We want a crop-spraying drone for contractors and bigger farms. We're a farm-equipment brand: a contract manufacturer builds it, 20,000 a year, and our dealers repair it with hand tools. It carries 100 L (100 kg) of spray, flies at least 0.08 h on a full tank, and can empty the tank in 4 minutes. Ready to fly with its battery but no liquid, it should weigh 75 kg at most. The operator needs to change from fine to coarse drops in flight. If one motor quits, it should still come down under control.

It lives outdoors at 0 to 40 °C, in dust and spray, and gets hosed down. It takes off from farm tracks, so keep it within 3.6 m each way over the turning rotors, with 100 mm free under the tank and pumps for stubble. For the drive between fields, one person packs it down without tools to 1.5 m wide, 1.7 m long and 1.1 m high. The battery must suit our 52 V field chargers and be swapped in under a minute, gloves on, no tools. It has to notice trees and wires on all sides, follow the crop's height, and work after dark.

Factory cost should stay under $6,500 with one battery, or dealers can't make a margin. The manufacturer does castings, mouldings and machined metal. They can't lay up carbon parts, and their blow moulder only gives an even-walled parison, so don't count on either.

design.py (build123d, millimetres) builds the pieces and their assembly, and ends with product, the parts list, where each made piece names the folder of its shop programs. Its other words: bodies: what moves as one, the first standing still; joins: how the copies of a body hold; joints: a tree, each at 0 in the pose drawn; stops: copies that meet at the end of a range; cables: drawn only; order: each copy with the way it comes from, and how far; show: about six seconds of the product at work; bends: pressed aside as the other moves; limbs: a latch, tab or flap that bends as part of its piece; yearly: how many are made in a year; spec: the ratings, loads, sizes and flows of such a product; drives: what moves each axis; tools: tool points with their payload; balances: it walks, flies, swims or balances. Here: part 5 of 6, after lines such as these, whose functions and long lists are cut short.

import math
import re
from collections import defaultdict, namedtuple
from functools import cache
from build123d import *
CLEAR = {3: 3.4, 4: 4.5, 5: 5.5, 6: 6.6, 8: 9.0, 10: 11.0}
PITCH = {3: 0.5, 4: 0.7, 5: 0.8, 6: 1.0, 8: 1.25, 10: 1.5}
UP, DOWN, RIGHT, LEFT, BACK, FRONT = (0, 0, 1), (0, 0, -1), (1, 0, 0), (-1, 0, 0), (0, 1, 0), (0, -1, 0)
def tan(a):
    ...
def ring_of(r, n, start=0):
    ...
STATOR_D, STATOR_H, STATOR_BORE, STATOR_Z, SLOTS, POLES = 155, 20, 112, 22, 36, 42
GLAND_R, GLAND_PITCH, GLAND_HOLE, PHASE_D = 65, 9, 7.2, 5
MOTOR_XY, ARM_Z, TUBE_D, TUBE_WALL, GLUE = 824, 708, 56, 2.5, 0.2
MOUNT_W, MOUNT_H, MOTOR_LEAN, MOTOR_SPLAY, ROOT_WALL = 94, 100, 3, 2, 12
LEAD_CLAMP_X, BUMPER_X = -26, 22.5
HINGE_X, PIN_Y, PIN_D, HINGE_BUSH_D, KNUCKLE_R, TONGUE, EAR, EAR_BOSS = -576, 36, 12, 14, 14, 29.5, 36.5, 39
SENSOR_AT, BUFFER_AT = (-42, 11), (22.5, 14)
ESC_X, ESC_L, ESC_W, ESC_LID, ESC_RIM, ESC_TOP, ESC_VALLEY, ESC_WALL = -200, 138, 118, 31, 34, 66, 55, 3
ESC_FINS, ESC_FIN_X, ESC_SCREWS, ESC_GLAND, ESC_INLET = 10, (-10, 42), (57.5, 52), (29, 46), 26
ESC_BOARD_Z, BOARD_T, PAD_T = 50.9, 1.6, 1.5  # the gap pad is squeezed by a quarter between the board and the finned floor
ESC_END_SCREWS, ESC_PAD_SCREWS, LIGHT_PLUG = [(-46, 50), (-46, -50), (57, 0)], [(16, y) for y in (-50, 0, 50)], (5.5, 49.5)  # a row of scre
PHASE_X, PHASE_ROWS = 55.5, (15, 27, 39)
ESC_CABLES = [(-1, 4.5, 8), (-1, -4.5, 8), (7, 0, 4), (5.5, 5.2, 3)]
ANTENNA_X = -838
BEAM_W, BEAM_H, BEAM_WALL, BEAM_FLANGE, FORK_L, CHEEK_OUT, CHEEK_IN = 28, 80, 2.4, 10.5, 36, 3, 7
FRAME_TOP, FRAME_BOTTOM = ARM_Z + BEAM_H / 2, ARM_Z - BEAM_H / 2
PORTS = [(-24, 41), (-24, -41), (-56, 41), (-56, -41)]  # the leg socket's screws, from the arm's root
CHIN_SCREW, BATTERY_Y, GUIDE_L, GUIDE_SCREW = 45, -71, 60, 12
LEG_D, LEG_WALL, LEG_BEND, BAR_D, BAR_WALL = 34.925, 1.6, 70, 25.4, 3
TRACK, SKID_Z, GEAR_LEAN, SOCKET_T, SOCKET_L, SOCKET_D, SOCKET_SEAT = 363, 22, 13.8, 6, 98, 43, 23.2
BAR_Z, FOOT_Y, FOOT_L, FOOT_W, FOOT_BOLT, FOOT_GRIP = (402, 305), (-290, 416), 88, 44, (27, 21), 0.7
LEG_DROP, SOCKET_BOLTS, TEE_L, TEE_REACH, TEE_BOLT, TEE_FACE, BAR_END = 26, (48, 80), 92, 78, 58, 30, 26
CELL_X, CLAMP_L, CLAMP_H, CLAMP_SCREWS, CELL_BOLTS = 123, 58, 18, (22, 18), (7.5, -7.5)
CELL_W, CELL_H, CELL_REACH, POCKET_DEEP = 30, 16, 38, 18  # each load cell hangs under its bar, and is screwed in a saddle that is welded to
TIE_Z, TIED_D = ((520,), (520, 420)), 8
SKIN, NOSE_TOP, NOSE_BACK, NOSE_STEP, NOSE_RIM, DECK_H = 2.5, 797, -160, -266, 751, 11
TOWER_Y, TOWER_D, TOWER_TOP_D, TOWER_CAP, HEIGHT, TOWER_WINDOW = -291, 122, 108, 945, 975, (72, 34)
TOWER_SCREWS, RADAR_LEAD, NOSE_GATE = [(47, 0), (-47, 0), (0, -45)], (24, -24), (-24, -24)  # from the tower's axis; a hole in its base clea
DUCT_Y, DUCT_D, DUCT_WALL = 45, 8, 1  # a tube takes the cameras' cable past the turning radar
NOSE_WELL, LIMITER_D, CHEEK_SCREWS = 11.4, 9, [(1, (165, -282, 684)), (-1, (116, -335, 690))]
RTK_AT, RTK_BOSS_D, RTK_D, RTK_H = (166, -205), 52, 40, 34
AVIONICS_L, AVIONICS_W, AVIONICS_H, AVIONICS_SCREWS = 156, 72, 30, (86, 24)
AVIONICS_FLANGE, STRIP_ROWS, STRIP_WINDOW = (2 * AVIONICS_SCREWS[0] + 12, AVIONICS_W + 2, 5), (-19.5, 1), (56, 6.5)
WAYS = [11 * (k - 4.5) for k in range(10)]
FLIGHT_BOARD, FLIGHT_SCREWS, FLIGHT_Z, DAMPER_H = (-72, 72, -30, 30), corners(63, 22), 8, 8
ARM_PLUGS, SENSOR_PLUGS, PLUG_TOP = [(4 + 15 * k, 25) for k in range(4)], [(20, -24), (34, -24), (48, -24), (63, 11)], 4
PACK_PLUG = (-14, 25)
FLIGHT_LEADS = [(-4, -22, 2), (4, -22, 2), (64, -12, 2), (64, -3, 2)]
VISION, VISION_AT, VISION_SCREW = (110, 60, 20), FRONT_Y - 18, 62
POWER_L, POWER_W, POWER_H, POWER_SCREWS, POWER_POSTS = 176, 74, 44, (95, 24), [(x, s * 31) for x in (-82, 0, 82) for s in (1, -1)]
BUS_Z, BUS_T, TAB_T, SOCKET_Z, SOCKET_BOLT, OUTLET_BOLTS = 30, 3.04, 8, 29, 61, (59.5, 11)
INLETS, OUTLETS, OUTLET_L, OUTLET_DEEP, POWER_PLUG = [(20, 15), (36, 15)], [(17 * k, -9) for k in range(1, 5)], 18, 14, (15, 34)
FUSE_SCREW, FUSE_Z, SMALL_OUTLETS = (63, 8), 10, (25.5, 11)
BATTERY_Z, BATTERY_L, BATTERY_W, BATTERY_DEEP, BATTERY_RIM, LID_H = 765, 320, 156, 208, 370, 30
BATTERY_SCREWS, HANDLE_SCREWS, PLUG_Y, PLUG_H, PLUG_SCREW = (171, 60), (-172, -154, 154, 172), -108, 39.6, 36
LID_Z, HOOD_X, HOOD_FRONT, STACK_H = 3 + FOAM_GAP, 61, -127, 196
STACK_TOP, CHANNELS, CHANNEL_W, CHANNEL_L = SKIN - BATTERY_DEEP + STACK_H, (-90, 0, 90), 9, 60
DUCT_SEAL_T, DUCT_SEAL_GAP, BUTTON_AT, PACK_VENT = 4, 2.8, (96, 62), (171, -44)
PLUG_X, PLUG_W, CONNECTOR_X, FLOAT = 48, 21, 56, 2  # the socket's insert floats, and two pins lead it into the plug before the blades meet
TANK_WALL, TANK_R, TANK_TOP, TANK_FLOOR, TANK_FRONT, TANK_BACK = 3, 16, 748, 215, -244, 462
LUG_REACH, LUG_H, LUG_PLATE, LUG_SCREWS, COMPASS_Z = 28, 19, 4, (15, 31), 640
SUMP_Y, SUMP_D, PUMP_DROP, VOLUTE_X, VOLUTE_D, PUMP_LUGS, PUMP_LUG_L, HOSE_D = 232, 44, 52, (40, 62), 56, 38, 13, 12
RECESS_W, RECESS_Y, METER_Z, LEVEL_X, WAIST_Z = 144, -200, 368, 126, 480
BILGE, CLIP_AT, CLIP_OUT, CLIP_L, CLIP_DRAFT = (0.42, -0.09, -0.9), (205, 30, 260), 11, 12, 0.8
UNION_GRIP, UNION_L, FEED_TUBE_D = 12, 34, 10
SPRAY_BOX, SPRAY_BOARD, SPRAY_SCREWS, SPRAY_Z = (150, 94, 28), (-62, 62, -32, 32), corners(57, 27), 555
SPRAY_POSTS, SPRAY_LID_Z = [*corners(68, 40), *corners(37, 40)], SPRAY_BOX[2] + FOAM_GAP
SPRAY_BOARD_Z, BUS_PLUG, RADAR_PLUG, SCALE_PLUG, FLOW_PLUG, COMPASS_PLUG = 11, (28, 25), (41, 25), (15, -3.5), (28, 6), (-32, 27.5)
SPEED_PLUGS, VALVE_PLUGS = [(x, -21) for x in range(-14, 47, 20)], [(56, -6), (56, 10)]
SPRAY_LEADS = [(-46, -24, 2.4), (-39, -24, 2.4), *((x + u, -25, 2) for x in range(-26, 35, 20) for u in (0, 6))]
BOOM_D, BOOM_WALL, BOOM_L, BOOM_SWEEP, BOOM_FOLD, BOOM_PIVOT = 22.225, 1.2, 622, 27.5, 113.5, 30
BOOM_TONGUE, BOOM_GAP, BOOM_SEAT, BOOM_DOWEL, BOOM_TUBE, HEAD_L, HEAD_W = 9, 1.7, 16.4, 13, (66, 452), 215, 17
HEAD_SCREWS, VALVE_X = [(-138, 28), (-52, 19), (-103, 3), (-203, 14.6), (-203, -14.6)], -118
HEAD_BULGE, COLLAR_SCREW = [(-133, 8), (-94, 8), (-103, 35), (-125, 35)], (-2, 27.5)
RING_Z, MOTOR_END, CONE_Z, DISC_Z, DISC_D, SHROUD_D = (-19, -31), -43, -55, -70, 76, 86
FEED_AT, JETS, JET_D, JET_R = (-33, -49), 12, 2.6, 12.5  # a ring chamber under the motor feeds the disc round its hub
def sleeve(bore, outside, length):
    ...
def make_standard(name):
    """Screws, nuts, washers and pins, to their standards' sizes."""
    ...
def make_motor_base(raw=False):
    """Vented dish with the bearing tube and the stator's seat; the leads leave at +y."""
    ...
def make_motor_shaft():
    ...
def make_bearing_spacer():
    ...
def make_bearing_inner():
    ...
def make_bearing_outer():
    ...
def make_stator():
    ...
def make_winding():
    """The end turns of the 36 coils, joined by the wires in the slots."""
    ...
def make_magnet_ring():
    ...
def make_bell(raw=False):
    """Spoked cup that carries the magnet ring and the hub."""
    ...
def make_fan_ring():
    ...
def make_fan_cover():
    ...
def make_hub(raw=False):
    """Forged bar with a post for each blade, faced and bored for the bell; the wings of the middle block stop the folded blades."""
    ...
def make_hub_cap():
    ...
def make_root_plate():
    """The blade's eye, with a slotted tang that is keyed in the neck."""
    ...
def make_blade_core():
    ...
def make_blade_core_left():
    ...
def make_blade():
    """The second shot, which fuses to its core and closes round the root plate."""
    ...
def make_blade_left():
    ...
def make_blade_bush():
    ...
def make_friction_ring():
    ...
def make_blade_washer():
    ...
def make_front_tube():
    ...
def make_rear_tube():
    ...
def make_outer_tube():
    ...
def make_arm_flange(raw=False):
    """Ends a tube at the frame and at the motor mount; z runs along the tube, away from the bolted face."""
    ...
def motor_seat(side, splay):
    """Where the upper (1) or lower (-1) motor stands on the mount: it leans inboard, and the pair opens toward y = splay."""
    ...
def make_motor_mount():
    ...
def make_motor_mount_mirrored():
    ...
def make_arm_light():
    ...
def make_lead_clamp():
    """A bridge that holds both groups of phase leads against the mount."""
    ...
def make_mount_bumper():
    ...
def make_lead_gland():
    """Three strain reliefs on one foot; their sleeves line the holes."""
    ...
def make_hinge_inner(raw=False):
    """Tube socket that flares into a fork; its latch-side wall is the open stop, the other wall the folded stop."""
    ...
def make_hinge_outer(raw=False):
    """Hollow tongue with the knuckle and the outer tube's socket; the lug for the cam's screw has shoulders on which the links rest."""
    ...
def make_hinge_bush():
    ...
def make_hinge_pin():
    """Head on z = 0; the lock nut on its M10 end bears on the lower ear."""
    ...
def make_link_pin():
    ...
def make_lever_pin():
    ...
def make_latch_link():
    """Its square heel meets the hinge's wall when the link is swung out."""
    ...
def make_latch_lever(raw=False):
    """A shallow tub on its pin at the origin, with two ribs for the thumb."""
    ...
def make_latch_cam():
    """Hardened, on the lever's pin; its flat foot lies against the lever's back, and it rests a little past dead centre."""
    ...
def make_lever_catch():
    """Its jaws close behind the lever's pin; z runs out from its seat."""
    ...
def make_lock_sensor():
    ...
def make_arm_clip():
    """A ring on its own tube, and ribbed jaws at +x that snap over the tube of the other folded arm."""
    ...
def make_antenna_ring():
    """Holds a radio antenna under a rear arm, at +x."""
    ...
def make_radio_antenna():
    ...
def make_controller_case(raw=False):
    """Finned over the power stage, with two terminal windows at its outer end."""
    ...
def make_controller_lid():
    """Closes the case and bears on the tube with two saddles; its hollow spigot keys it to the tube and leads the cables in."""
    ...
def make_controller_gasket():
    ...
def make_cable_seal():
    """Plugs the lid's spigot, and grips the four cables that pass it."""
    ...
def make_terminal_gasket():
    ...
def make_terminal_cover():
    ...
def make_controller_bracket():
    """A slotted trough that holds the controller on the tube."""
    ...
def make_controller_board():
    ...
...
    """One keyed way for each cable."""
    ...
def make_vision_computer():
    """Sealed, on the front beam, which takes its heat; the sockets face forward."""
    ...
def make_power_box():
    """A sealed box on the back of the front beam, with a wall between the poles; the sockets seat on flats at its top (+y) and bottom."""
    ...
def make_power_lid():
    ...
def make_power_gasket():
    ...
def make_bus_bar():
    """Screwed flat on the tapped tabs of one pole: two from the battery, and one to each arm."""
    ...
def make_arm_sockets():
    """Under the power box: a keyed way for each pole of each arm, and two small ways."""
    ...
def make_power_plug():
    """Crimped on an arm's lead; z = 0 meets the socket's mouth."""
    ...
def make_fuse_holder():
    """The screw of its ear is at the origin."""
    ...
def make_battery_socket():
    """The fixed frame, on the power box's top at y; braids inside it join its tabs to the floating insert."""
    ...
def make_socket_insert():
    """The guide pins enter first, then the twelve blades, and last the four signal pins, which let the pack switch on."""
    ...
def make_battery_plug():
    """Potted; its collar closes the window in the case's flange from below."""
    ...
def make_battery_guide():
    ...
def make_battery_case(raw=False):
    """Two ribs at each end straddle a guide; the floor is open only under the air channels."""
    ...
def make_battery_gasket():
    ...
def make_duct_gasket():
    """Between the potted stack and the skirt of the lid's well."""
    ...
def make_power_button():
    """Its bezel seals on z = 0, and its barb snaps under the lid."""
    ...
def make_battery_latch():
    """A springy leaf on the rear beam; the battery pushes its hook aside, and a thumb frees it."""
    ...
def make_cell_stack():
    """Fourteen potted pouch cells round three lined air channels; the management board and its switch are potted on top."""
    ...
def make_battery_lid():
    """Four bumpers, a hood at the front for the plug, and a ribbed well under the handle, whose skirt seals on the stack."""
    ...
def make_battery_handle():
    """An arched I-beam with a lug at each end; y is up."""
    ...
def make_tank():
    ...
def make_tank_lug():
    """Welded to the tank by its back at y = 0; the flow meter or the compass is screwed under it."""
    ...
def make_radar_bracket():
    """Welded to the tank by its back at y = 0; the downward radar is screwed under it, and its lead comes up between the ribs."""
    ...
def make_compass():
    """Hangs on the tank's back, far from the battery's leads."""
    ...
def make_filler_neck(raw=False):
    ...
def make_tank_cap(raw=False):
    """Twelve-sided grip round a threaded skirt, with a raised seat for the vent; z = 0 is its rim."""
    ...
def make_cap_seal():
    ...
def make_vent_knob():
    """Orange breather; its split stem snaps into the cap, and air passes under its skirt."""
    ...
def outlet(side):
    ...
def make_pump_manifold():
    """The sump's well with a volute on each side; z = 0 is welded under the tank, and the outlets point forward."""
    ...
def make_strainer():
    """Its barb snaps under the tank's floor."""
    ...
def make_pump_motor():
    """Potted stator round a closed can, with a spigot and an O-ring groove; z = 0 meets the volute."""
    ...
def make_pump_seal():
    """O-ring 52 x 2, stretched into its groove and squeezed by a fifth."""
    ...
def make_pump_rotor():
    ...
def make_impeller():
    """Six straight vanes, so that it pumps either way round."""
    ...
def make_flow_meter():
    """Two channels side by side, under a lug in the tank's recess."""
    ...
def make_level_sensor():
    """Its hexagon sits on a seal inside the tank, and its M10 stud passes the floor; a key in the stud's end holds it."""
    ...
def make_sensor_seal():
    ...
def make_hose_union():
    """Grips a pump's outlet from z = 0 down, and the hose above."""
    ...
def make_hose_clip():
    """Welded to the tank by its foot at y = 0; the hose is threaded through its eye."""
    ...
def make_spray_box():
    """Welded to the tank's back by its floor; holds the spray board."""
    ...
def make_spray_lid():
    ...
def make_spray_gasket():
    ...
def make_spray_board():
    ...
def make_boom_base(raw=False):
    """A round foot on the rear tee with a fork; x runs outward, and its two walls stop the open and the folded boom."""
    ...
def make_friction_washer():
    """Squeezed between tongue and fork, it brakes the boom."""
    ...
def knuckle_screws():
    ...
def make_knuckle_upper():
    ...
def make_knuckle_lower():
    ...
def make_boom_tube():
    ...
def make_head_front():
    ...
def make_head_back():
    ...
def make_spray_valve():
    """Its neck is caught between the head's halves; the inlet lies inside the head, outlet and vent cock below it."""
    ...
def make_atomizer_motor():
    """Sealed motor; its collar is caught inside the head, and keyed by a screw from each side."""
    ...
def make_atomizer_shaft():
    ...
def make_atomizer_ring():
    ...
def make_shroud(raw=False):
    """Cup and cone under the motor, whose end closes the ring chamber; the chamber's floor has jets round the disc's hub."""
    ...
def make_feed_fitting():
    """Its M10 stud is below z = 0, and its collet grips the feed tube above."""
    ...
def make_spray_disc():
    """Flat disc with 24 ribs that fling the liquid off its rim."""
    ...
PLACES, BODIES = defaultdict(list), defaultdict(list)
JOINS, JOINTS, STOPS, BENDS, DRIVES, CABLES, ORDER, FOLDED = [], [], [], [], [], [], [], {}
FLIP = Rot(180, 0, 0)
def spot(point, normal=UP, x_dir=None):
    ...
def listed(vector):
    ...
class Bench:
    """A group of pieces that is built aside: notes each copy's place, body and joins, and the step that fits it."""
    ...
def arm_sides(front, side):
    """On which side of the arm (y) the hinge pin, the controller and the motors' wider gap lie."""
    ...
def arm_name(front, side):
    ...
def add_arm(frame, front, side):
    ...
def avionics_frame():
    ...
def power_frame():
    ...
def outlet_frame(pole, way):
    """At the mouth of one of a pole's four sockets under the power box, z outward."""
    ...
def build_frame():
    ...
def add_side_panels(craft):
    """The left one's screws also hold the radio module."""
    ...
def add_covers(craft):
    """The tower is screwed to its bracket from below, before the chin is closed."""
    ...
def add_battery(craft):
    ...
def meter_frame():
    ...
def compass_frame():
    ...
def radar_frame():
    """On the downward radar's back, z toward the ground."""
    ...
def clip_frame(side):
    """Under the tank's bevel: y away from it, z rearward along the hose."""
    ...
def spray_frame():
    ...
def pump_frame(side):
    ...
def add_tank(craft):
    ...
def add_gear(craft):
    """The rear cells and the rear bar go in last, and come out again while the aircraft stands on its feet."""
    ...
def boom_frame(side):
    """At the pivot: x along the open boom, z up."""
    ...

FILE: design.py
def add_boom(craft, side, hand):
    foot = Pos(leg_point(False, BAR_Z[1], side) + Vector(side * TEE_FACE, 0, 0)) * Rot(0, 90 - 90 * side, 0)
    craft.put("Dowel 4x12", foot * spot((-6, BOOM_DOWEL, 0), RIGHT), press=f"Rear tee-{1 if side > 0 else 2}")
    base = craft.put("Boom base", foot, (side, 0, 0))
    craft.screw("Screw with thread lock M8x16", [foot * spot((6, 0, 0), RIGHT)])
    name, spinner, tip = hand + " boom", hand + " atomizer", Pos(BOOM_L, 0, 0)

    nozzle = Bench(hand + " nozzle", boom_frame(side) * tip, name)
    motor = [nozzle.copy("Atomizer motor", Location()), nozzle.copy("Atomizer shaft", Location(), spinner)]
    nozzle.step(motor)
    nozzle.put("Atomizer ring", way=DOWN, press=motor[0])
    nozzle.put("Shroud", way=DOWN, glue=motor[0])
    nozzle.put("Feed fitting", spot((FEED_AT[0], 0, FEED_AT[1]), LEFT), travel=20)
    nozzle.put("Spray disc", Pos(0, 0, DISC_Z), DOWN, body=spinner)
    nozzle.screw("Screw with thread lock M4x8", [Pos(0, 0, DISC_Z - 2) * FLIP], spinner)
    nozzle.drive(spinner, name, Location(), motor, 0.12, 0.3, 15000)

    boom, head = Bench(name + " unit", boom_frame(side), name), tip * Rot(90, 0, 0)
    boom.put("Back head half", head)
    boom.put("Boom tube", way=FRONT)
    boom.put("Spray valve", tip * Pos(VALVE_X, 0, 0), FRONT)
    boom.fit(nozzle, FRONT)
    boom.put("Front head half", head)
    boom.screw("Tapping screw 2.9x25", [head * Pos(x, y, HEAD_W) for x, y in HEAD_SCREWS])
    boom.screw("Button screw M3x12", [head * Rot(0, turn, 0) * Pos(0, *COLLAR_SCREW) for turn in (0, 180)])
    knuckle = [boom.put("Upper knuckle half"), boom.put("Lower knuckle half", FLIP)]
    boom.screw("Tapping screw 2.9x16", [FLIP * Pos(x, y, 7) for x, y in knuckle_screws()], back=10)
    craft.fit(boom, heading(boom.frame, 1))
    washers = [craft.put("Friction washer", boom.frame * half * Pos(0, 0, BOOM_TONGUE), FRONT, 40) for half in (Location(), FLIP)]
    craft.bolt("M8x45", boom.frame * Pos(0, 0, BOOM_SEAT), 2 * BOOM_SEAT, heading(boom.frame, 0, -side))
    boom.joint(name, "frame", FLIP if side > 0 else Location(), range=[0, BOOM_FOLD], holds_by=[washers[0], knuckle[0]])
    STOPS.extend({"joint": name, "at": a, "between": [knuckle[0], base]} for a in (0, BOOM_FOLD))


def build_aircraft():
    """The tank is stood on its gear, the frame is lowered on to it, and arms, booms, covers and battery follow."""
    craft = Bench("aircraft")
    add_tank(craft)
    add_gear(craft)
    craft.fit(build_frame(), UP, 200)
    for front in (True, False):
        for side in (1, -1):
            root = root_frame(front, side)
            for u, v in PORTS[::-1]:
                by_tank = [heading(root, 0, v / 4), (-side * 100, 0, 0), (0, 0, -15), (0, -450, 0)]
                craft.screw("Screw with thread lock M6x16", [root * spot((u, v, -BEAM_H / 2 - SOCKET_T), DOWN)], aside=by_tank if side * v > 0 and not front else [heading(root, 200, v)])
    for side, hand in ((1, "right"), (-1, "left")):
        add_arm(craft, True, side)
        add_arm(craft, False, side)
        add_boom(craft, side, hand)
    for pole in (1, -1):
        for way in range(len(OUTLETS)):
            craft.put("Power plug", outlet_frame(pole, way), travel=20, press="Arm sockets-1")
    add_covers(craft)
    add_side_panels(craft)
    add_battery(craft)
    ORDER.extend(craft.steps)


# ---------------------------------------------------------------- cables and hoses

POLES_COLOURED = ((1, "#b3261e rubber"), (-1, "black rubber"))
SLACK = ([(-215, -19), (-155, 20), (-100, 8), (-66, 8), (-30, 15)], [(10, 15), (42, 8), (76, 8), (130, -20), (190, 20), (250, -20), (310, 20)])  # from the hinge, toward its pin


def cable(d, *points, body="frame", finish="black rubber"):
    """Straight runs with corners rounded to 3.5 diameters; a name among the points changes the body that carries the rest."""
    path = []
    for point in points:
        body = point if isinstance(point, str) else body
        path += [] if isinstance(point, str) else [(body, Vector(point))]
    ways = [b[1] - a[1] for a, b in zip(path, path[1:])]
    through = [(*path[0], ways[0])]
    for k, (carrier, p) in enumerate(path[1:-1]):
        a, b = ways[k], ways[k + 1]
        reach = min(3.5 * d * tan(a.get_angle(b) / 2), a.length * (0.48 if k else 0.9), b.length * (0.48 if k + 2 < len(ways) else 0.9))
        through += [(carrier, p - a.normalized() * reach, a), (carrier, p + b.normalized() * reach, b)] if reach > 1 else [(carrier, p, a + b)]
    through.append((*path[-1], ways[-1]))
    CABLES.append({"d": d, "finish": finish, "through": [[carrier, listed(p), listed(way.normalized())] for carrier, p, way in through]})


def in_power_box(x, y, z):
    """x to the aircraft's right, y up, z rearward."""
    return at(power_frame(), -x, y, z)


def from_power_box(pole, side, front):
    """From an arm's plug, round under the other plugs and up beside the box."""
    plug, drop = outlet_frame(pole, (3 if front else 2) if pole == side else (0 if front else 1)), (52 if pole == side else 72) + 10 * (not front)
    low = at(plug, 0, 0, drop) + Vector(0, 5 * pole * (pole != side), 0)
    return [at(plug, 0, 0, POWER_PLUG[1] - OUTLET_DEEP - 3), low, (side * (124 + 10 * (not front)), -178 + 5 * pole, low.Z)]


def socket_way(box, top, row, way, out=38):
    """In one way of a socket strip, and in front of it."""
    return [at(box, WAYS[way], STRIP_ROWS[row], top + z) for z in (6, out)]


def flight_way(row, way, out=38):
    return socket_way(avionics_frame(), AVIONICS_H, row, way, out)


def vision_way(way):
    return [(16 * way, VISION_AT - VISION[1] / 2 - out, FRAME_TOP + VISION[2] / 2) for out in (5, 28)]


def over_beam(x):
    return [(x, -292, FRAME_TOP + 8), (x, -186, FRAME_TOP + 8)]


def to_arm(front, side, y, z):
    """From beside the power box, past the battery and through the corner into the inner tube."""
    root = root_frame(front, side)
    past = [(side * 104, -172 + y, ARM_Z + z - 6)] if front else [(side * 104, -170 + y, ARM_Z + z - 24), (side * 176 + y, -156, ARM_Z + z - 18), (side * 178 + y, -62, ARM_Z + z)]
    return [*past, at(root, -101, y, z), at(root, -58, math.copysign(max(abs(y), 8), y), z)]


def to_radio(k):
    """Up between the battery and the deck cover, into the radio module."""
    return [(-174 - k, -150, 736), (-187 - k / 2, -138, 746), (-187, -124 + 2 * k, 774), (-207, -108 + 3 * k, 766)]


def wire_arm(front, side):
    arm, outer, (pin, esc, splay) = arm_frame(front, side), arm_name(front, side) + " arm", arm_sides(front, side)

    def to_controller(y, z, x, end):
        """Close past the knuckle, and in waves through both tubes: they give the 40 mm that the fold takes."""
        before, after = ([at(arm, HINGE_X + u, pin * v, z) for u, v in run] for run in SLACK)
        return [at(root_frame(front, side), -10, y, z), *before, outer, *after, at(arm, ESC_X + x, -esc * 12, end), at(arm, ESC_X + x, esc * (ESC_BOARD_Z - BOARD_T), end)]

    for pole, colour in POLES_COLOURED:
        cable(8, *from_power_box(pole, side, front), *to_arm(front, side, pin * 2, 4.5 * pole), *to_controller(pin * 8, 4.5 * pole, -1, 4.5 * pole), finish=colour)
    signal = [*flight_way(1, (8 + (not front)) if side > 0 else int(front)), *over_beam(side * (116 if front else 110)), (side * (116 if front else 110), -176, ARM_Z + 4)]
    cable(4, *signal, *to_arm(front, side, -pin * 6.5, 0)[1:], *to_controller(-pin * 8, -pin * 11, 7, 0))
    sensor = (SENSOR_AT[0] + HINGE_X, -pin * 25.5, pin * SENSOR_AT[1])
    cable(2, *(Vector(p) + Vector(side * 3.2 * (k > 1), 0, 3.2 * (k < 2)) for k, p in enumerate(signal)), *to_arm(front, side, -pin * 6.5, 3.4)[1:], at(root_frame(front, side), -10, -pin * 13, 3.4),
          at(arm, HINGE_X - 80, -pin * 8, sensor[2]), at(arm, sensor[0], -pin * 12, sensor[2]), at(arm, *sensor))
    x, y, d = ESC_CABLES[-1]
    inside = [(*LIGHT_PLUG, ESC_BOARD_Z - BOARD_T - PLUG_TOP), (*LIGHT_PLUG, ESC_RIM + 3), (x, y, ESC_RIM + 3), (x, y, 7)]
    cable(d, *(at(arm, ESC_X + u, esc * w, -esc * v) for u, v, w in inside), at(arm, 0, esc * 7, 0), at(arm, 30, 0, 0), at(arm, MOUNT_W / 2, 0, 0), body=outer)
    if not front:
        round_battery = [(-182, -40, ARM_Z - 16), (-150, 13, ARM_Z - 16), (150, 13, ARM_Z - 12)] if side > 0 else [(-182, -62, ARM_Z - 8)]
        cable(2, *to_radio(side + 3)[::-1], (-182, -130, ARM_Z - 8 * (side > 0) - 8), *round_battery, *to_arm(front, side, -pin * 6.5, -5)[-2:], at(arm, ANTENNA_X - 40, -pin * 8, -5), at(arm, ANTENNA_X, 0, -14), at(arm, ANTENNA_X, 0, -TUBE_D / 2 - 8))
    for level in (1, -1):
        for k in (-1, 0, 1):
            gland, clamp, seat = (esc * ESC_GLAND[1], level * (ESC_GLAND[0] + k * GLAND_PITCH)), (esc * (MOUNT_W / 2 + 2.8), level * (13.5 + 5.3 * k)), arm * motor_seat(level, splay)
            foot = (-k * GLAND_PITCH, level * esc * GLAND_R)
            cable(PHASE_D, at(arm, ESC_X + PHASE_X, *gland), at(arm, ESC_X + ESC_L / 2 + 26, *gland), at(arm, -62, *clamp), at(arm, LEAD_CLAMP_X + 10, *clamp),
                  at(seat, *foot, -34 + 3 * k), at(seat, *foot, STATOR_Z - 4), body=outer)


def pigtails(box, board, strip, row, plugs, leads):
    """Inside a box, from the plugs and soldered leads of its board to the back of its socket strip."""
    for x, y, z in [*((x, y, board + PLUG_TOP) for x, y in plugs), *((x, y, board) for x, y, hole in leads)]:
        u = max(-50, min(50, x))
        cable(2, at(box, x, y, z), at(box, x, y, strip - 9), at(box, u, row, strip - 6), at(box, u, row, strip))


def wire_boxes():
    nose, tail, flight, spray = avionics_frame(), spray_frame(), FLIGHT_Z + BOARD_T, SPRAY_BOARD_Z + BOARD_T
    pigtails(nose, flight, AVIONICS_H, STRIP_ROWS[1], [*ARM_PLUGS, *SENSOR_PLUGS[:3]], FLIGHT_LEADS[:2])
    pigtails(nose, flight, AVIONICS_H, STRIP_ROWS[0], [*SENSOR_PLUGS[3:], PACK_PLUG], FLIGHT_LEADS[2:])
    pigtails(tail, spray, SPRAY_LID_Z + SKIN, STRIP_ROWS[0], [BUS_PLUG, COMPASS_PLUG, RADAR_PLUG, SCALE_PLUG, FLOW_PLUG, *SPEED_PLUGS, *VALVE_PLUGS], SPRAY_LEADS)
    cable(2, at(tail, *RADAR_PLUG, spray + PLUG_TOP), at(tail, *RADAR_PLUG, 23), at(tail, 0, 17, 23), at(tail, 0, 17, SPRAY_LID_Z + SKIN))
    (u, v), top, (x_fuse, y_fuse), high = SMALL_OUTLETS, BUS_Z + BUS_T, (FUSE_SCREW[0], FUSE_SCREW[1] + 12), POWER_H - 2.5
    for pole, colour in POLES_COLOURED:
        for x, y in INLETS:  # in the pack, flat straps of copper foils, 14 x 3 in a sleeve
            cable(4, (pole * x, BATTERY_Y - 57, BATTERY_Z + 6.5), (pole * x, BATTERY_Y - 57, BATTERY_Z + 21), (pole * x, BATTERY_Y + PLUG_Y + PLUG_W / 2, BATTERY_Z + 21), body="battery", finish=colour)
        for side, d in ((-1, 2), (1, 3)):
            start, end = [(pole * (u + 4 * side), 3, z) for z in (top, high)], (side * u, -POWER_W / 2, v + 2 * pole)
            if pole > 0:
                runs = [[*start, *((side * (x_fuse - 5), y_fuse, z) for z in (high, FUSE_Z + 14))],
                        [*((side * (x_fuse + 5), y_fuse, z) for z in (FUSE_Z + 14, top + 3)), (side * 81, 4, top), (side * 81, -12, v), (side * u, -12, v + 2), end]]
            else:
                runs = [[*start, (side * u, -22, high), (side * u, -22, v - 2), end]]
            for run in runs:
                cable(d, *[in_power_box(*p) for p in run], finish=colour)


def wire_battery():
    """From the management board to the plug's signal pins, and round the well to the button."""
    pack, board, (x, y) = Pos(0, BATTERY_Y, BATTERY_Z), STACK_TOP + 16, BUTTON_AT
    to_plug = [(0, -57, board), (0, -57, 21), (0, PLUG_Y + PLUG_W / 2, 21)]
    to_button = [(110, -55, board - 6), (130, -55, board - 6), (130, y, board - 6), (x, y, board - 6), (x, y, LID_Z + LID_H - 20)]
    for d, run in ((4, to_plug), (3, to_button)):
        cable(d, *(at(pack, *p) for p in run), body="battery")


def small_outlet(side):
    x, z = SMALL_OUTLETS
    return [in_power_box(side * x, -POWER_W / 2 - OUTLET_L + y, z) for y in (7, -34)]


def wire_nose():
    cable(4, *small_outlet(-1), (-104, -197, 622), (-104, -197, FRAME_TOP + 14), (-104, -292, FRAME_TOP + 14), *flight_way(1, 2, 44)[::-1])
    cable(4, *flight_way(1, 3, 50), *over_beam(-122), (-130, -172, 738), *to_radio(0))
    cable(3, *vision_way(-1), *over_beam(-127), (-136, -176, 742), *to_radio(-3))
    cable(4, *flight_way(1, 6), *vision_way(1)[::-1])
    x, y = RADAR_LEAD
    cable(4, *flight_way(1, 5, 56), (x, TOWER_Y + y, 760), (x, TOWER_Y + y, NOSE_TOP + 16), (0.64 * x, TOWER_Y + 0.64 * y, NOSE_TOP + 16))
    lenses = [Vector(x, TOWER_Y + y, TOWER_CAP + 15) for x, y in ring_of(40.6, 4, 45)]
    cable(4, *vision_way(0), (0, -304, 778), *((0, TOWER_Y + DUCT_Y, z) for z in (778, TOWER_CAP + 18)), lenses[0])
    cable(4, (CONNECTOR_X, BATTERY_Y + PLUG_Y, FRAME_TOP + 8), (104, BATTERY_Y + PLUG_Y, FRAME_TOP + 14), (104, -292, FRAME_TOP + 14), *flight_way(0, 8, 50)[::-1])
    for a, b in zip(lenses, lenses[1:]):
        cable(2, a, (0, TOWER_Y, TOWER_CAP + 15), b)
    for start, place in ((vision_way(-2), lidar_frame()), ([*vision_way(2), (32, -330, 720)], belly_frame(-328)), (flight_way(0, 0), spot_frame(-1)), (flight_way(0, 9), spot_frame(1))):
        cable(4, *start, at(place, 0, 0, -26), at(place, 0))
    for s, way in ((1, 7), (-1, 4)):
        x, y = s * RTK_AT[0], RTK_AT[1]
        cable(4, *flight_way(1, way, 56), (s * 80, -300, 770), (s * 130, -230, 766), (x, y, 762), (x, y, NOSE_TOP - 14))
    front = bar_point(True).position
    cable(4, *flight_way(0, 3), (-10, -290, 645), (-5, -230, 645), (-5, -190, 645), (0, -200, 590), (0, -252, 540), (0, front.Y + 28, front.Z + 26), (0, front.Y + 28, front.Z - 30), (0, front.Y + 12, front.Z - 34))
    meter, tied = meter_frame(), [at(tie_frame(True, z), (LEG_D + TIED_D) / 2) for z in (TIE_Z[0][0] + 35, TIE_Z[0][0] - 35)]
    cable(TIED_D, *flight_way(0, 7), (20, -290, 645), (2.5, -235, 645), (2.5, -180, 645), (4, -204, 588), (170, -222, 596), *tied, (196, -252, 440), (178, -256, 316), (72, -256, 312), at(meter, 52, -16, -40), at(meter, 34, -4, -20))


def wire_spraying():
    def plug(k, out=40):
        """The ways count outward from the middle, to the right (1 to 5) and to the left (-1 to -5)."""
        way = socket_way(spray_frame(), SPRAY_LID_Z + SKIN, 0, 5 - k if k > 0 else 4 - k, out - SKIN)
        return [*way, (way[0].X, TANK_BACK + 26, WAIST_Z - 40), (way[0].X, TANK_BACK + 20, 322)]

    meter = meter_frame()
    upper, lower = ([Vector(p) + Vector(0, 0, z) for p in plug(-2)] for z in (1.6, -1.6))
    cable(3, *upper[:2], (-42, TANK_BACK + 66, SPRAY_Z - 10), (-42, TANK_BACK + 52, COMPASS_Z - 20), at(compass_frame(), 40, 6, -7), at(compass_frame(), 16, 6, -7))
    cable(3, *lower, (4, 430, 318), (4, 350, 262), at(radar_frame(), 0, 0, -26), at(radar_frame(), 0))
    tied = [at(tie_frame(False, z), (LEG_D + TIED_D) / 2) for z in (TIE_Z[1][0] + 35, TIE_Z[1][1] - 35)]
    cable(TIED_D, *small_outlet(1), (150, -198, 618), (182, -140, 622), (185, 20, 600), (192, 100, 590), *tied, (250, 365, 328), (80, 400, 316), *plug(1, 52)[::-1])
    cable(5, at(meter, 0, 4, -46), at(meter, 0, 4, -100), (0, -150, 280), (0, 150, 208), (-60, 300, 204), *plug(-1)[::-1])
    cable(3, *plug(2), (LEVEL_X, 330, 180), (LEVEL_X, SUMP_Y, TANK_FLOOR - 36), (LEVEL_X, SUMP_Y, TANK_FLOOR + TANK_WALL - 17))
    for side, hand in ((1, "right"), (-1, "left")):
        pump, boom, name = pump_frame(side), boom_frame(side), hand + " boom"
        cable(6, *plug(side * 4), (side * 150, 330, 200), at(pump, 0, 0, 92), at(pump, 0, 0, 52))
        for front in (True, False):
            cell = at(bar_point(front, side * CELL_X), -side * CELL_W / 2, 0, -CLAMP_H - CELL_H / 2)
            home = [(side * 72, cell.Y, cell.Z), (side * 56, cell.Y + 36, cell.Z - 14), at(meter, side * 34, -4, -10)] if front else [(side * 50, cell.Y + 6, cell.Z), *plug(side * 3)[::-1]]
            cable(3, cell, *home)
        tail, tee = outlet(side) + Vector(0, SUMP_Y, TANK_FLOOR), leg_point(False, BAR_Z[1], side)
        cable(HOSE_D, tail - Vector(0, 10, 0), tail - Vector(0, 60, 0), (side * 20, -150, 266), at(meter, side * 20, 4, -104), at(meter, side * 20, 4, -52))

        def in_boom(y, z):
            """Up into the knuckle close to the pivot's axis, and along inside the tube."""
            under = [(tee.X + side * 10, tee.Y - 50, 226 + z), at(boom, 17, 3 * y - 3, -76)]
            return [*under, name, at(boom, 44, 1.8 * y - 1, z), at(boom, 104, y, z), at(boom, BOOM_TUBE[1] + 4, y, z)]

        eye, valve = [at(clip_frame(side), 0, CLIP_OUT, w) for w in (-45, 45)], BOOM_L + VALVE_X
        cable(HOSE_D, at(meter, side * 52, 4, -52), at(meter, side * 52, 4, -104), (side * 120, -150, 258), *eye, (side * 262, 160, 246), (side * 280, 230, 240), *in_boom(0, -3.4), at(boom, valve - 28, 0, 3), at(boom, valve - 14, 0, 3))
        cable(FEED_TUBE_D, at(boom, valve + 20, 0, -25), at(boom, valve + 34, 0, -25), at(boom, BOOM_L - 64, 0, FEED_AT[1]), at(boom, BOOM_L + FEED_AT[0] - 4, 0, FEED_AT[1]), body=name, finish="white rubber")
        cable(5, *plug(side * 5), (side * 170, 350, 262), (side * 250, 296, 236), *in_boom(3, 5.4), at(boom, valve - 28, 0, 18), at(boom, valve - 10, 0, 19), at(boom, valve, 0, 13))
        cable(4, *[at(boom, BOOM_L + x, 0, z) for x, z in ((VALVE_X - 10, 19), (-85, 29), (-50, 27.5), (-16, 17), (-8, 4))], body=name)


# ---------------------------------------------------------------- product

DIE_CAST, NYLON, ALLOY, EXTRUDED = "aluminium A380", "PA6-GF30", "aluminium 6061-T6", "aluminium 6063-T6"
BLACK, BLACK_METAL, CARBON, ORANGE = "#242527 plastic", "#2a2b2d paint", "#2e2f31 plastic", "#f26a21 plastic"
WHITE, GREY, MID_GREY, SILVER = "#d9dadc plastic", "#b3b5ba plastic", "#8b8d92 plastic", "#a6a8ad paint"
STATOR, RADAR, LIDAR = "frameless motor stator 155 x 20, 36 slots, 60 rpm/V, 52 V 11 kW", "rotating radar with motor 52 V 15 W", "lidar 12 V 7 W"
BEARING = "deep groove ball bearing 6004-2RS C3"
SOCKET = "floating blade connector, 12 blades and 4 signal pins, 60 V 500 A, male, 2 mm float each way"
PUMP, ATOMIZER = "canned brushless pump motor with driver 52 V 250 W", "sealed brushless motor with driver 52 V 200 W"


def made(folder, material, finish, **more):
    return {"folder": folder, "material": material, "finish": finish, **more}


def bought(name, grams, finish, material=None, **more):
    return {"bought": name, "grams": grams, "finish": finish, **({"material": material} if material else {}), **more}


def thread(d, start, end, male=False, pitch=None, x=0, y=0):
    return {"male": male, "d": d, "pitch": pitch or PITCH[d], "from": [x, y, start], "to": [x, y, end]}


def tab_threads(tabs):
    return [thread(6, BUS_Z, BUS_Z - TAB_T, x=s * x, y=y) for s in (1, -1) for x, y in tabs]


def lug_threads():
    return [thread(5, 0, -10, y=LUG_REACH - y) for y in LUG_SCREWS]


def sensor_threads(pitch):
    return [thread(4, 0, 8, y=s * pitch / 2) for s in (1, -1)]

def show():
    work = {drive["joint"]: 1080 for drive in DRIVES}
    for front in (True, False):
        for side in (1, -1):
            hand = -side if front else side
            work |= {f"{arm_name(front, side)} upper rotor": 1440 * hand, f"{arm_name(front, side)} lower rotor": -1440 * hand}
    folded = {joint: work.get(joint, 0) + angle for arm in FOLDED.values() for joint, angle in arm.items()} | {"right boom": BOOM_FOLD, "left boom": BOOM_FOLD}

    def step(seconds, *words):
        return {"move": {joint: angle for joint, angle in folded.items() if re.search("|".join(words), joint)}, "seconds": seconds}

    return [{"move": work, "seconds": 3, "steady": True}, step(1, "rotor", "blade", "lever"), step(0.3, "link"), step(1, "front .* arm", "boom"), step(1, "rear .* arm")]


build_aircraft()
for front in (True, False):
    for side in (1, -1):
        wire_arm(front, side)
wire_boxes()
wire_battery()
wire_nose()
wire_spraying()

if __name__ == "__main__":
    assembly = Compound(children=[
        *[place * make_motor_base() for place in PLACES["Motor base"]],  # Motor base
        *[place * make_bell() for place in PLACES["Bell"]],  # Bell
        *[place * make_motor_shaft() for place in PLACES["Motor shaft"]],  # Motor shaft
        *[place * make_bearing_spacer() for place in PLACES["Bearing spacer"]],  # Bearing spacer
        *[place * make_bearing_inner() for place in PLACES["Bearing inner ring"]],  # Bearing inner ring
        *[place * make_bearing_outer() for place in PLACES["Bearing outer ring"]],  # Bearing outer ring
        *[place * make_stator() for place in PLACES["Stator"]],  # Stator
        *[place * make_winding() for place in PLACES["Winding"]],  # Winding
        *[place * make_magnet_ring() for place in PLACES["Magnet ring"]],  # Magnet ring
        *[place * make_fan_ring() for place in PLACES["Fan ring"]],  # Fan ring
        *[place * make_fan_cover() for place in PLACES["Fan cover"]],  # Fan cover
        *[place * make_lead_gland() for place in PLACES["Lead gland"]],  # Lead gland
        *[place * make_hub() for place in PLACES["Hub"]],  # Hub
        *[place * make_hub_cap() for place in PLACES["Hub cap"]],  # Hub cap
        *[place * make_blade() for place in PLACES["Blade"]],  # Blade
        *[place * make_blade_left() for place in PLACES["Left-hand blade"]],  # Left-hand blade
        *[place * make_blade_core() for place in PLACES["Blade core"]],  # Blade core
        *[place * make_blade_core_left() for place in PLACES["Left-hand blade core"]],  # Left-hand blade core
        *[place * make_root_plate() for place in PLACES["Root plate"]],  # Root plate
        *[place * make_blade_bush() for place in PLACES["Blade bush"]],  # Blade bush
        *[place * make_friction_ring() for place in PLACES["Friction ring"]],  # Friction ring
        *[place * make_blade_washer() for place in PLACES["Blade washer"]],  # Blade washer
        *[place * make_front_tube() for place in PLACES["Front tube"]],  # Front tube
        *[place * make_rear_tube() for place in PLACES["Rear tube"]],  # Rear tube
        *[place * make_outer_tube() for place in PLACES["Outer tube"]],  # Outer tube
        *[place * make_arm_flange() for place in PLACES["Arm flange"]],  # Arm flange
        *[place * make_motor_mount() for place in PLACES["Motor mount"]],  # Motor mount
        *[place * make_motor_mount_mirrored() for place in PLACES["Mirrored motor mount"]],  # Mirrored motor mount
        *[place * make_arm_light() for place in PLACES["Arm light"]],  # Arm light
        *[place * make_lead_clamp() for place in PLACES["Lead clamp"]],  # Lead clamp
        *[place * make_mount_bumper() for place in PLACES["Mount bumper"]],  # Mount bumper
        *[place * make_hinge_inner() for place in PLACES["Inner hinge half"]],  # Inner hinge half
        *[place * make_hinge_outer() for place in PLACES["Outer hinge half"]],  # Outer hinge half
        *[place * make_hinge_bush() for place in PLACES["Hinge bush"]],  # Hinge bush
        *[place * make_hinge_pin() for place in PLACES["Hinge pin"]],  # Hinge pin
        *[place * make_link_pin() for place in PLACES["Link pin"]],  # Link pin
        *[place * make_lever_pin() for place in PLACES["Lever pin"]],  # Lever pin
        *[place * make_latch_link() for place in PLACES["Latch link"]],  # Latch link
        *[place * make_latch_lever() for place in PLACES["Latch lever"]],  # Latch lever
        *[place * make_latch_cam() for place in PLACES["Latch cam"]],  # Latch cam
        *[place * make_lever_catch() for place in PLACES["Lever catch"]],  # Lever catch
        *[place * make_lock_sensor() for place in PLACES["Lock sensor"]],  # Lock sensor
        *[place * make_arm_clip() for place in PLACES["Arm clip"]],  # Arm clip
        *[place * make_antenna_ring() for place in PLACES["Antenna ring"]],  # Antenna ring
        *[place * make_radio_antenna() for place in PLACES["Radio antenna"]],  # Radio antenna
        *[place * make_controller_case() for place in PLACES["Controller case"]],  # Controller case
        *[place * make_controller_lid() for place in PLACES["Controller lid"]],  # Controller lid
        *[place * make_controller_bracket() for place in PLACES["Controller bracket"]],  # Controller bracket
        *[place * make_controller_gasket() for place in PLACES["Controller gasket"]],  # Controller gasket
        *[place * make_cable_seal() for place in PLACES["Cable seal"]],  # Cable seal
        *[place * make_terminal_cover() for place in PLACES["Terminal cover"]],  # Terminal cover
        *[place * make_terminal_gasket() for place in PLACES["Terminal gasket"]],  # Terminal gasket
        *[place * make_controller_board() for place in PLACES["Controller board"]],  # Controller board
        *[place * make_thermal_pad() for place in PLACES["Thermal pad"]],  # Thermal pad
        *[place * make_front_corner() for place in PLACES["Front corner"]],  # Front corner
        *[place * make_rear_corner() for place in PLACES["Rear corner"]],  # Rear corner
        *[place * make_front_beam() for place in PLACES["Front beam"]],  # Front beam
        *[place * make_side_beam() for place in PLACES["Side beam"]],  # Side beam
        *[place * make_rear_beam() for place in PLACES["Rear beam"]],  # Rear beam
        *[place * make_side_post() for place in PLACES["Side post"]],  # Side post
        *[place * make_side_catch() for place in PLACES["Side catch"]],  # Side catch
        *[place * make_side_panel() for place in PLACES["Side panel"]],  # Side panel
        *[place * make_right_gear() for place in PLACES["Right gear tube"]],  # Right gear tube
        *[place * make_left_gear() for place in PLACES["Left gear tube"]],  # Left gear tube
        *[place * make_front_right_socket() for place in PLACES["Front right socket"]],  # Front right socket
        *[place * make_front_left_socket() for place in PLACES["Front left socket"]],  # Front left socket
        *[place * make_rear_right_socket() for place in PLACES["Rear right socket"]],  # Rear right socket
        *[place * make_rear_left_socket() for place in PLACES["Rear left socket"]],  # Rear left socket
        *[place * make_front_tee() for place in PLACES["Front tee"]],  # Front tee
        *[place * make_rear_tee() for place in PLACES["Rear tee"]],  # Rear tee
        *[place * make_front_bar() for place in PLACES["Front bar"]],  # Front bar
        *[place * make_rear_bar() for place in PLACES["Rear bar"]],  # Rear bar
        *[place * make_foot() for place in PLACES["Foot"]],  # Foot
        *[place * make_bar_clamp() for place in PLACES["Bar clamp"]],  # Bar clamp
        *[place * make_load_cell() for place in PLACES["Load cell"]],  # Load cell
        *[place * make_tank_saddle() for place in PLACES["Tank saddle"]],  # Tank saddle
        *[place * make_cable_tie() for place in PLACES["Cable tie"]],  # Cable tie
        *[place * make_floodlight() for place in PLACES["Floodlight"]],  # Floodlight
        *[place * make_nose_cover() for place in PLACES["Nose cover"]],  # Nose cover
        *[place * make_chin_tray() for place in PLACES["Chin tray"]],  # Chin tray
        *[place * make_grommet() for place in PLACES["Grommet"]],  # Grommet
        *[place * make_deck_cover() for place in PLACES["Deck cover"]],  # Deck cover
        *[place * make_lidar() for place in PLACES["Lidar"]],  # Lidar
        *[place * make_lidar_window() for place in PLACES["Lidar window"]],  # Lidar window
        *[place * make_spotlight() for place in PLACES["Spotlight"]],  # Spotlight
        *[place * make_pilot_camera() for place in PLACES["Pilot camera"]],  # Pilot camera
        *[place * make_small_radar() for place in PLACES["Small radar"]],  # Small radar
        *[place * make_radio_module() for place in PLACES["Radio module"]],  # Radio module
        *[place * make_rtk_receiver() for place in PLACES["RTK receiver"]],  # RTK receiver
        *[place * make_tower_base() for place in PLACES["Tower base"]],  # Tower base
        *[place * make_tower_bracket() for place in PLACES["Tower bracket"]],  # Tower bracket
        *[place * sleeve(CLEAR[6], LIMITER_D, SKIN) for place in PLACES["Compression limiter"]],  # Compression limiter
        *[place * make_cable_duct() for place in PLACES["Cable duct"]],  # Cable duct
        *[place * make_radome() for place in PLACES["Radome"]],  # Radome
        *[place * make_camera_cap() for place in PLACES["Camera cap"]],  # Camera cap
        *[place * make_fisheye_camera() for place in PLACES["Fisheye camera"]],  # Fisheye camera
        *[place * make_radar_motor() for place in PLACES["Radar motor"]],  # Radar motor
        *[place * make_radar_antenna() for place in PLACES["Radar antenna"]],  # Radar antenna
        *[place * make_avionics_case() for place in PLACES["Avionics case"]],  # Avionics case
        *[place * make_avionics_gasket() for place in PLACES["Avionics gasket"]],  # Avionics gasket
        *[place * make_breather() for place in PLACES["Breather"]],  # Breather
        *[place * make_board_damper() for place in PLACES["Board damper"]],  # Board damper
        *[place * make_vision_computer() for place in PLACES["Vision computer"]],  # Vision computer
        *[place * make_compass() for place in PLACES["Compass"]],  # Compass
        *[place * make_flight_board() for place in PLACES["Flight board"]],  # Flight board
        *[place * make_socket_strip() for place in PLACES["Socket strip"]],  # Socket strip
        *[place * make_power_box() for place in PLACES["Power box"]],  # Power box
        *[place * make_power_lid() for place in PLACES["Power lid"]],  # Power lid
        *[place * make_power_gasket() for place in PLACES["Power gasket"]],  # Power gasket
        *[place * make_bus_bar() for place in PLACES["Bus bar"]],  # Bus bar
        *[place * make_arm_sockets() for place in PLACES["Arm sockets"]],  # Arm sockets
        *[place * make_power_plug() for place in PLACES["Power plug"]],  # Power plug
        *[place * make_fuse_holder() for place in PLACES["Fuse holder"]],  # Fuse holder
        *[place * make_fuse_holder() for place in PLACES["Flight fuse holder"]],  # Flight fuse holder
        *[place * make_battery_socket() for place in PLACES["Battery socket"]],  # Battery socket
        *[place * make_socket_insert() for place in PLACES["Socket insert"]],  # Socket insert
        *[place * make_battery_plug() for place in PLACES["Battery plug"]],  # Battery plug
        *[place * make_battery_guide() for place in PLACES["Battery guide"]],  # Battery guide
        *[place * make_battery_latch() for place in PLACES["Battery latch"]],  # Battery latch
        *[place * make_battery_case() for place in PLACES["Battery case"]],  # Battery case
        *[place * make_cell_stack() for place in PLACES["Cell stack"]],  # Cell stack
        *[place * make_battery_lid() for place in PLACES["Battery lid"]],  # Battery lid
        *[place * make_battery_gasket() for place in PLACES["Battery gasket"]],  # Battery gasket
        *[place * make_duct_gasket() for place in PLACES["Duct gasket"]],  # Duct gasket
        *[place * make_power_button() for place in PLACES["Power button"]],  # Power button
        *[place * sleeve(4.1, 8, 1) for place in PLACES["Sealing washer"]],  # Sealing washer
        *[place * make_battery_handle() for place in PLACES["Battery handle"]],  # Battery handle
        *[place * make_tank() for place in PLACES["Tank"]],  # Tank
        *[place * make_tank_lug() for place in PLACES["Tank lug"]],  # Tank lug
        *[place * make_radar_bracket() for place in PLACES["Radar bracket"]],  # Radar bracket
        *[place * make_filler_neck() for place in PLACES["Filler neck"]],  # Filler neck
        *[place * make_tank_cap() for place in PLACES["Tank cap"]],  # Tank cap
        *[place * make_cap_seal() for place in PLACES["Cap seal"]],  # Cap seal
        *[place * make_vent_knob() for place in PLACES["Vent knob"]],  # Vent knob
        *[place * make_pump_manifold() for place in PLACES["Pump manifold"]],  # Pump manifold
        *[place * make_strainer() for place in PLACES["Strainer"]],  # Strainer
        *[place * make_pump_motor() for place in PLACES["Pump motor"]],  # Pump motor
        *[place * make_pump_rotor() for place in PLACES["Pump rotor"]],  # Pump rotor
        *[place * make_pump_seal() for place in PLACES["Pump seal"]],  # Pump seal
        *[place * make_impeller() for place in PLACES["Impeller"]],  # Impeller
        *[place * make_flow_meter() for place in PLACES["Flow meter"]],  # Flow meter
        *[place * make_level_sensor() for place in PLACES["Level sensor"]],  # Level sensor
        *[place * make_sensor_seal() for place in PLACES["Sensor seal"]],  # Sensor seal
        *[place * make_hose_union() for place in PLACES["Hose union"]],  # Hose union
        *[place * make_hose_clip() for place in PLACES["Hose clip"]],  # Hose clip
        *[place * make_spray_box() for place in PLACES["Spray box"]],  # Spray box
        *[place * make_spray_lid() for place in PLACES["Spray lid"]],  # Spray lid
        *[place * make_spray_gasket() for place in PLACES["Spray gasket"]],  # Spray gasket
        *[place * make_spray_board() for place in PLACES["Spray board"]],  # Spray board
        *[place * make_boom_base() for place in PLACES["Boom base"]],  # Boom base
        *[place * make_friction_washer() for place in PLACES["Friction washer"]],  # Friction washer
        *[place * make_knuckle_upper() for place in PLACES["Upper knuckle half"]],  # Upper knuckle half
        *[place * make_knuckle_lower() for place in PLACES["Lower knuckle half"]],  # Lower knuckle half
        *[place * make_boom_tube() for place in PLACES["Boom tube"]],  # Boom tube
        *[place * make_head_front() for place in PLACES["Front head half"]],  # Front head half
        *[place * make_head_back() for place in PLACES["Back head half"]],  # Back head half
        *[place * make_spray_valve() for place in PLACES["Spray valve"]],  # Spray valve
        *[place * make_atomizer_motor() for place in PLACES["Atomizer motor"]],  # Atomizer motor
        *[place * make_atomizer_shaft() for place in PLACES["Atomizer shaft"]],  # Atomizer shaft
        *[place * make_atomizer_ring() for place in PLACES["Atomizer ring"]],  # Atomizer ring
        *[place * make_shroud() for place in PLACES["Shroud"]],  # Shroud
        *[place * make_feed_fitting() for place in PLACES["Feed fitting"]],  # Feed fitting
        *[place * make_spray_disc() for place in PLACES["Spray disc"]],  # Spray disc
        *[place * make_standard("ISO2338 6x60") for place in PLACES["Dowel 6x60"]],  # Dowel 6x60
        *[place * make_standard("DIN6799 5") for place in PLACES["E-clip"]],  # E-clip
        *[place * make_standard("MAGNET 6x3") for place in PLACES["Magnet"]],  # Magnet
        *[place * make_standard("ISO2338 6x45") for place in PLACES["Dowel 6x45"]],  # Dowel 6x45
        *[place * make_standard("FOOT 10x3") for place in PLACES["Fold buffer"]],  # Fold buffer
        *[place * make_standard("FOOT 10x4") for place in PLACES["Tube pad"]],  # Tube pad
        *[place * make_standard("FOOT 10x3") for place in PLACES["Clip button"]],  # Clip button
        *[place * make_standard("FOOT 10x4") for place in PLACES["Clip pad"]],  # Clip pad
        *[place * make_standard("ISO2338 4x12") for place in PLACES["Dowel 4x12"]],  # Dowel 4x12
        *[place * make_standard("ISO7380 M3x6") for place in PLACES["Button screw M3x6"]],  # Button screw M3x6
        *[place * make_standard("ISO7380 M3x12") for place in PLACES["Button screw M3x12"]],  # Button screw M3x12
        *[place * make_standard("ISO7380 M3x20") for place in PLACES["Button screw M3x20"]],  # Button screw M3x20
        *[place * make_standard("ISO7380 M4x8") for place in PLACES["Button screw M4x8"]],  # Button screw M4x8
        *[place * make_standard("ISO7380 M4x20") for place in PLACES["Button screw M4x20"]],  # Button screw M4x20
        *[place * make_standard("ISO7380 M6x12") for place in PLACES["Button screw M6x12"]],  # Button screw M6x12
        *[place * make_standard("ISO7380 M5x40") for place in PLACES["Button screw with thread lock M5x40"]],  # Button screw with thread lock M5x40
        *[place * make_standard("ISO10511 M5") for place in PLACES["Nut M5"]],  # Nut M5
        *[place * make_standard("ISO10511 M6") for place in PLACES["Nut M6"]],  # Nut M6
        *[place * make_standard("ISO10511 M8") for place in PLACES["Nut M8"]],  # Nut M8
        *[place * make_standard("ISO10511 M10") for place in PLACES["Nut M10"]],  # Nut M10
        *[place * make_standard("ISO10511 M4") for place in PLACES["Nut M4"]],  # Nut M4
        *[place * make_standard("ISO4035 M5") for place in PLACES["Thin nut M5"]],  # Thin nut M5
        *[place * make_standard("ISO7089 M5") for place in PLACES["Washer M5"]],  # Washer M5
        *[place * make_standard("ISO4762 M4x14") for place in PLACES["Screw M4x14"]],  # Screw M4x14
        *[place * make_standard("ISO4762 M5x45") for place in PLACES["Screw M5x45"]],  # Screw M5x45
        *[place * make_standard("ISO4762 M5x55") for place in PLACES["Screw M5x55"]],  # Screw M5x55
        *[place * make_standard("ISO4762 M5x60") for place in PLACES["Screw M5x60"]],  # Screw M5x60
        *[place * make_standard("ISO4762 M5x25") for place in PLACES["Screw M5x25"]],  # Screw M5x25
        *[place * make_standard("ISO4017 M5x16") for place in PLACES["Hexagon screw M5x16"]],  # Hexagon screw M5x16
        *[place * make_standard("ISO4762 M6x55") for place in PLACES["Screw M6x55"]],  # Screw M6x55
        *[place * make_standard("ISO4762 M6x80") for place in PLACES["Screw M6x80"]],  # Screw M6x80
        *[place * make_standard("ISO4762 M8x45") for place in PLACES["Screw M8x45"]],  # Screw M8x45
        *[place * make_standard("ISO4762 M3x8") for place in PLACES["Screw with thread lock M3x8"]],  # Screw with thread lock M3x8
        *[place * make_standard("ISO4762 M4x8") for place in PLACES["Screw with thread lock M4x8"]],  # Screw with thread lock M4x8
        *[place * make_standard("ISO4762 M5x12") for place in PLACES["Screw with thread lock M5x12"]],  # Screw with thread lock M5x12
        *[place * make_standard("ISO4762 M5x16") for place in PLACES["Screw with thread lock M5x16"]],  # Screw with thread lock M5x16
        *[place * make_standard("ISO4762 M5x45") for place in PLACES["Screw with thread lock M5x45"]],  # Screw with thread lock M5x45
        *[place * make_standard("ISO4762 M6x10") for place in PLACES["Screw with thread lock M6x10"]],  # Screw with thread lock M6x10
        *[place * make_standard("ISO4762 M6x16") for place in PLACES["Screw with thread lock M6x16"]],  # Screw with thread lock M6x16
        *[place * make_standard("ISO4762 M6x35") for place in PLACES["Screw with thread lock M6x35"]],  # Screw with thread lock M6x35
        *[place * make_standard("ISO4762 M8x16") for place in PLACES["Screw with thread lock M8x16"]],  # Screw with thread lock M8x16
        *[place * make_standard("ISO4762 M8x20") for place in PLACES["Screw with thread lock M8x20"]],  # Screw with thread lock M8x20
        *[place * make_standard("TAPPING 2.9x9.5") for place in PLACES["Tapping screw 2.9x9.5"]],  # Tapping screw 2.9x9.5
        *[place * make_standard("TAPPING 2.9x16") for place in PLACES["Tapping screw 2.9x16"]],  # Tapping screw 2.9x16
        *[place * make_standard("TAPPING 2.9x25") for place in PLACES["Tapping screw 2.9x25"]],  # Tapping screw 2.9x25
        *[place * make_standard("TAPPING 4.2x13") for place in PLACES["Tapping screw 4.2x13"]],  # Tapping screw 4.2x13
        *[place * make_standard("TAPPING 4.2x16") for place in PLACES["Tapping screw 4.2x16"]],  # Tapping screw 4.2x16
        *[place * make_standard("TAPPING 4.2x22") for place in PLACES["Tapping screw 4.2x22"]],  # Tapping screw 4.2x22
    ])

product = {
    "name": "Agricultural spraying drone",
    "yearly": 20000,
    "pieces": {
        "Motor base": made("motor_base", DIE_CAST, SILVER),
        "Bell": made("bell", DIE_CAST, SILVER),
        "Motor shaft": made("motor_shaft", "stainless steel 303", "stainless steel"),
        "Bearing spacer": made("bearing_spacer", "stainless steel 303", "stainless steel"),
        "Bearing inner ring": bought(BEARING, 22, "steel", "bearing steel 100Cr6"),
        "Bearing outer ring": bought(BEARING, 47, "steel", "bearing steel 100Cr6"),
        "Stator": bought(STATOR, 1060, "blackened steel", "steel"),
        "Winding": bought(STATOR, 710, "copper", "copper"),
        "Magnet ring": bought("frameless motor rotor 155 x 20, 42 magnets", 330, "steel", "steel"),
        "Fan ring": made("fan_ring", NYLON, MID_GREY),
        "Fan cover": made("fan_cover", NYLON, GREY),
        "Lead gland": made("lead_gland", "TPU", GREY),
        "Hub": made("hub", ALLOY, BLACK_METAL),
        "Hub cap": made("hub_cap", ALLOY, BLACK_METAL),
        "Blade": made("blade", NYLON, BLACK),
        "Left-hand blade": made("blade_left", NYLON, BLACK),
        "Blade core": made("blade_core", NYLON, BLACK),
        "Left-hand blade core": made("blade_core_left", NYLON, BLACK),
        "Root plate": made("root_plate", "aluminium 7075-T6", "aluminium"),
        "Blade bush": bought("plain bearing bush 15 x 17 x 12, bronze-backed PTFE", 5, "bronze", "phosphor bronze"),
        "Friction ring": made("friction_ring", "rubber EPDM", "black rubber"),
        "Blade washer": made("blade_washer", "acetal (POM)", BLACK),
        "Front tube": bought("carbon tube 56 x 51 x 254, drilled", 165, CARBON, "carbon fibre"),
        "Rear tube": bought("carbon tube 56 x 51 x 381, drilled", 250, CARBON, "carbon fibre"),
        "Outer tube": bought("carbon tube 56 x 51 x 540, drilled", 350, CARBON, "carbon fibre"),
        "Arm flange": made("arm_flange", DIE_CAST, BLACK_METAL),
        "Motor mount": made("motor_mount", EXTRUDED, BLACK_METAL),
        "Mirrored motor mount": made("motor_mount_mirrored", EXTRUDED, BLACK_METAL),
        "Arm light": bought("LED navigation light 12 V 3 W", 14, BLACK),
        "Lead clamp": made("lead_clamp", NYLON, BLACK),
        "Mount bumper": made("mount_bumper", "TPU", MID_GREY),
        "Inner hinge half": made("hinge_inner", DIE_CAST, BLACK_METAL),
        "Outer hinge half": made("hinge_outer", DIE_CAST, BLACK_METAL),
        "Hinge bush": bought("plain bearing bush 12 x 14 x 15", 5, "bronze", "phosphor bronze"),
        "Hinge pin": made("hinge_pin", "bolt steel 23MnB4", "zinc steel", threads=[thread(10, -2 * EAR_BOSS + 0.5, -2 * EAR_BOSS - 14, True)]),
        "Link pin": made("link_pin", "stainless steel 304", "stainless steel"),
        "Lever pin": made("lever_pin", "stainless steel 304", "stainless steel"),
        "Latch link": made("latch_link", "stainless steel 304", "stainless steel"),
        "Latch lever": made("latch_lever", DIE_CAST, BLACK_METAL),
        "Latch cam": made("latch_cam", "sintered steel", "zinc steel"),
        "Lever catch": bought("spring clip for a 6 mm pin, 7 x 0.6", 1.5, "stainless steel", "stainless spring steel 301", flexible=True),
        "Lock sensor": bought("Hall proximity sensor 6 mm, 3.3 V", 3, BLACK),
        "Arm clip": made("arm_clip", NYLON, BLACK),
        "Antenna ring": made("antenna_ring", NYLON, BLACK),
        "Radio antenna": bought("stub antenna 2.4 / 5.8 GHz", 12, BLACK),
        "Controller case": made("controller_case", DIE_CAST, SILVER),
        "Controller lid": made("controller_lid", NYLON, BLACK),
        "Controller bracket": made("controller_bracket", NYLON, BLACK),
        "Controller gasket": made("controller_gasket", "foam", "black rubber"),
        "Cable seal": bought("four-hole sealing insert for M32 cable glands", 3, "black rubber", "rubber EPDM"),
        "Terminal cover": made("terminal_cover", NYLON, GREY),
        "Terminal gasket": made("terminal_gasket", "foam", "black rubber"),
        "Controller board": made("controller_board", "FR4", "green"),
        "Thermal pad": bought("soft thermal gap pad 52 x 90 x 1.5, 6 W/mK", 19, "grey rubber", "silicone"),
        "Front corner": made("front_corner", EXTRUDED, BLACK_METAL),
        "Rear corner": made("rear_corner", EXTRUDED, BLACK_METAL),
        "Front beam": made("front_beam", EXTRUDED, BLACK_METAL),
        "Side beam": made("side_beam", EXTRUDED, BLACK_METAL),
        "Rear beam": made("rear_beam", EXTRUDED, BLACK_METAL),
        "Side post": made("side_post", NYLON, BLACK),
        "Side catch": made("side_catch", NYLON, ORANGE),
        "Side panel": made("side_panel", NYLON, BLACK),
        "Right gear tube": made("right_gear", ALLOY, BLACK_METAL),
        "Left gear tube": made("left_gear", ALLOY, BLACK_METAL),
        "Front right socket": made("front_right_socket", DIE_CAST, BLACK_METAL),
        "Front left socket": made("front_left_socket", DIE_CAST, BLACK_METAL),
        "Rear right socket": made("rear_right_socket", DIE_CAST, BLACK_METAL),
        "Rear left socket": made("rear_left_socket", DIE_CAST, BLACK_METAL),
        "Front tee": made("front_tee", ALLOY, BLACK_METAL),
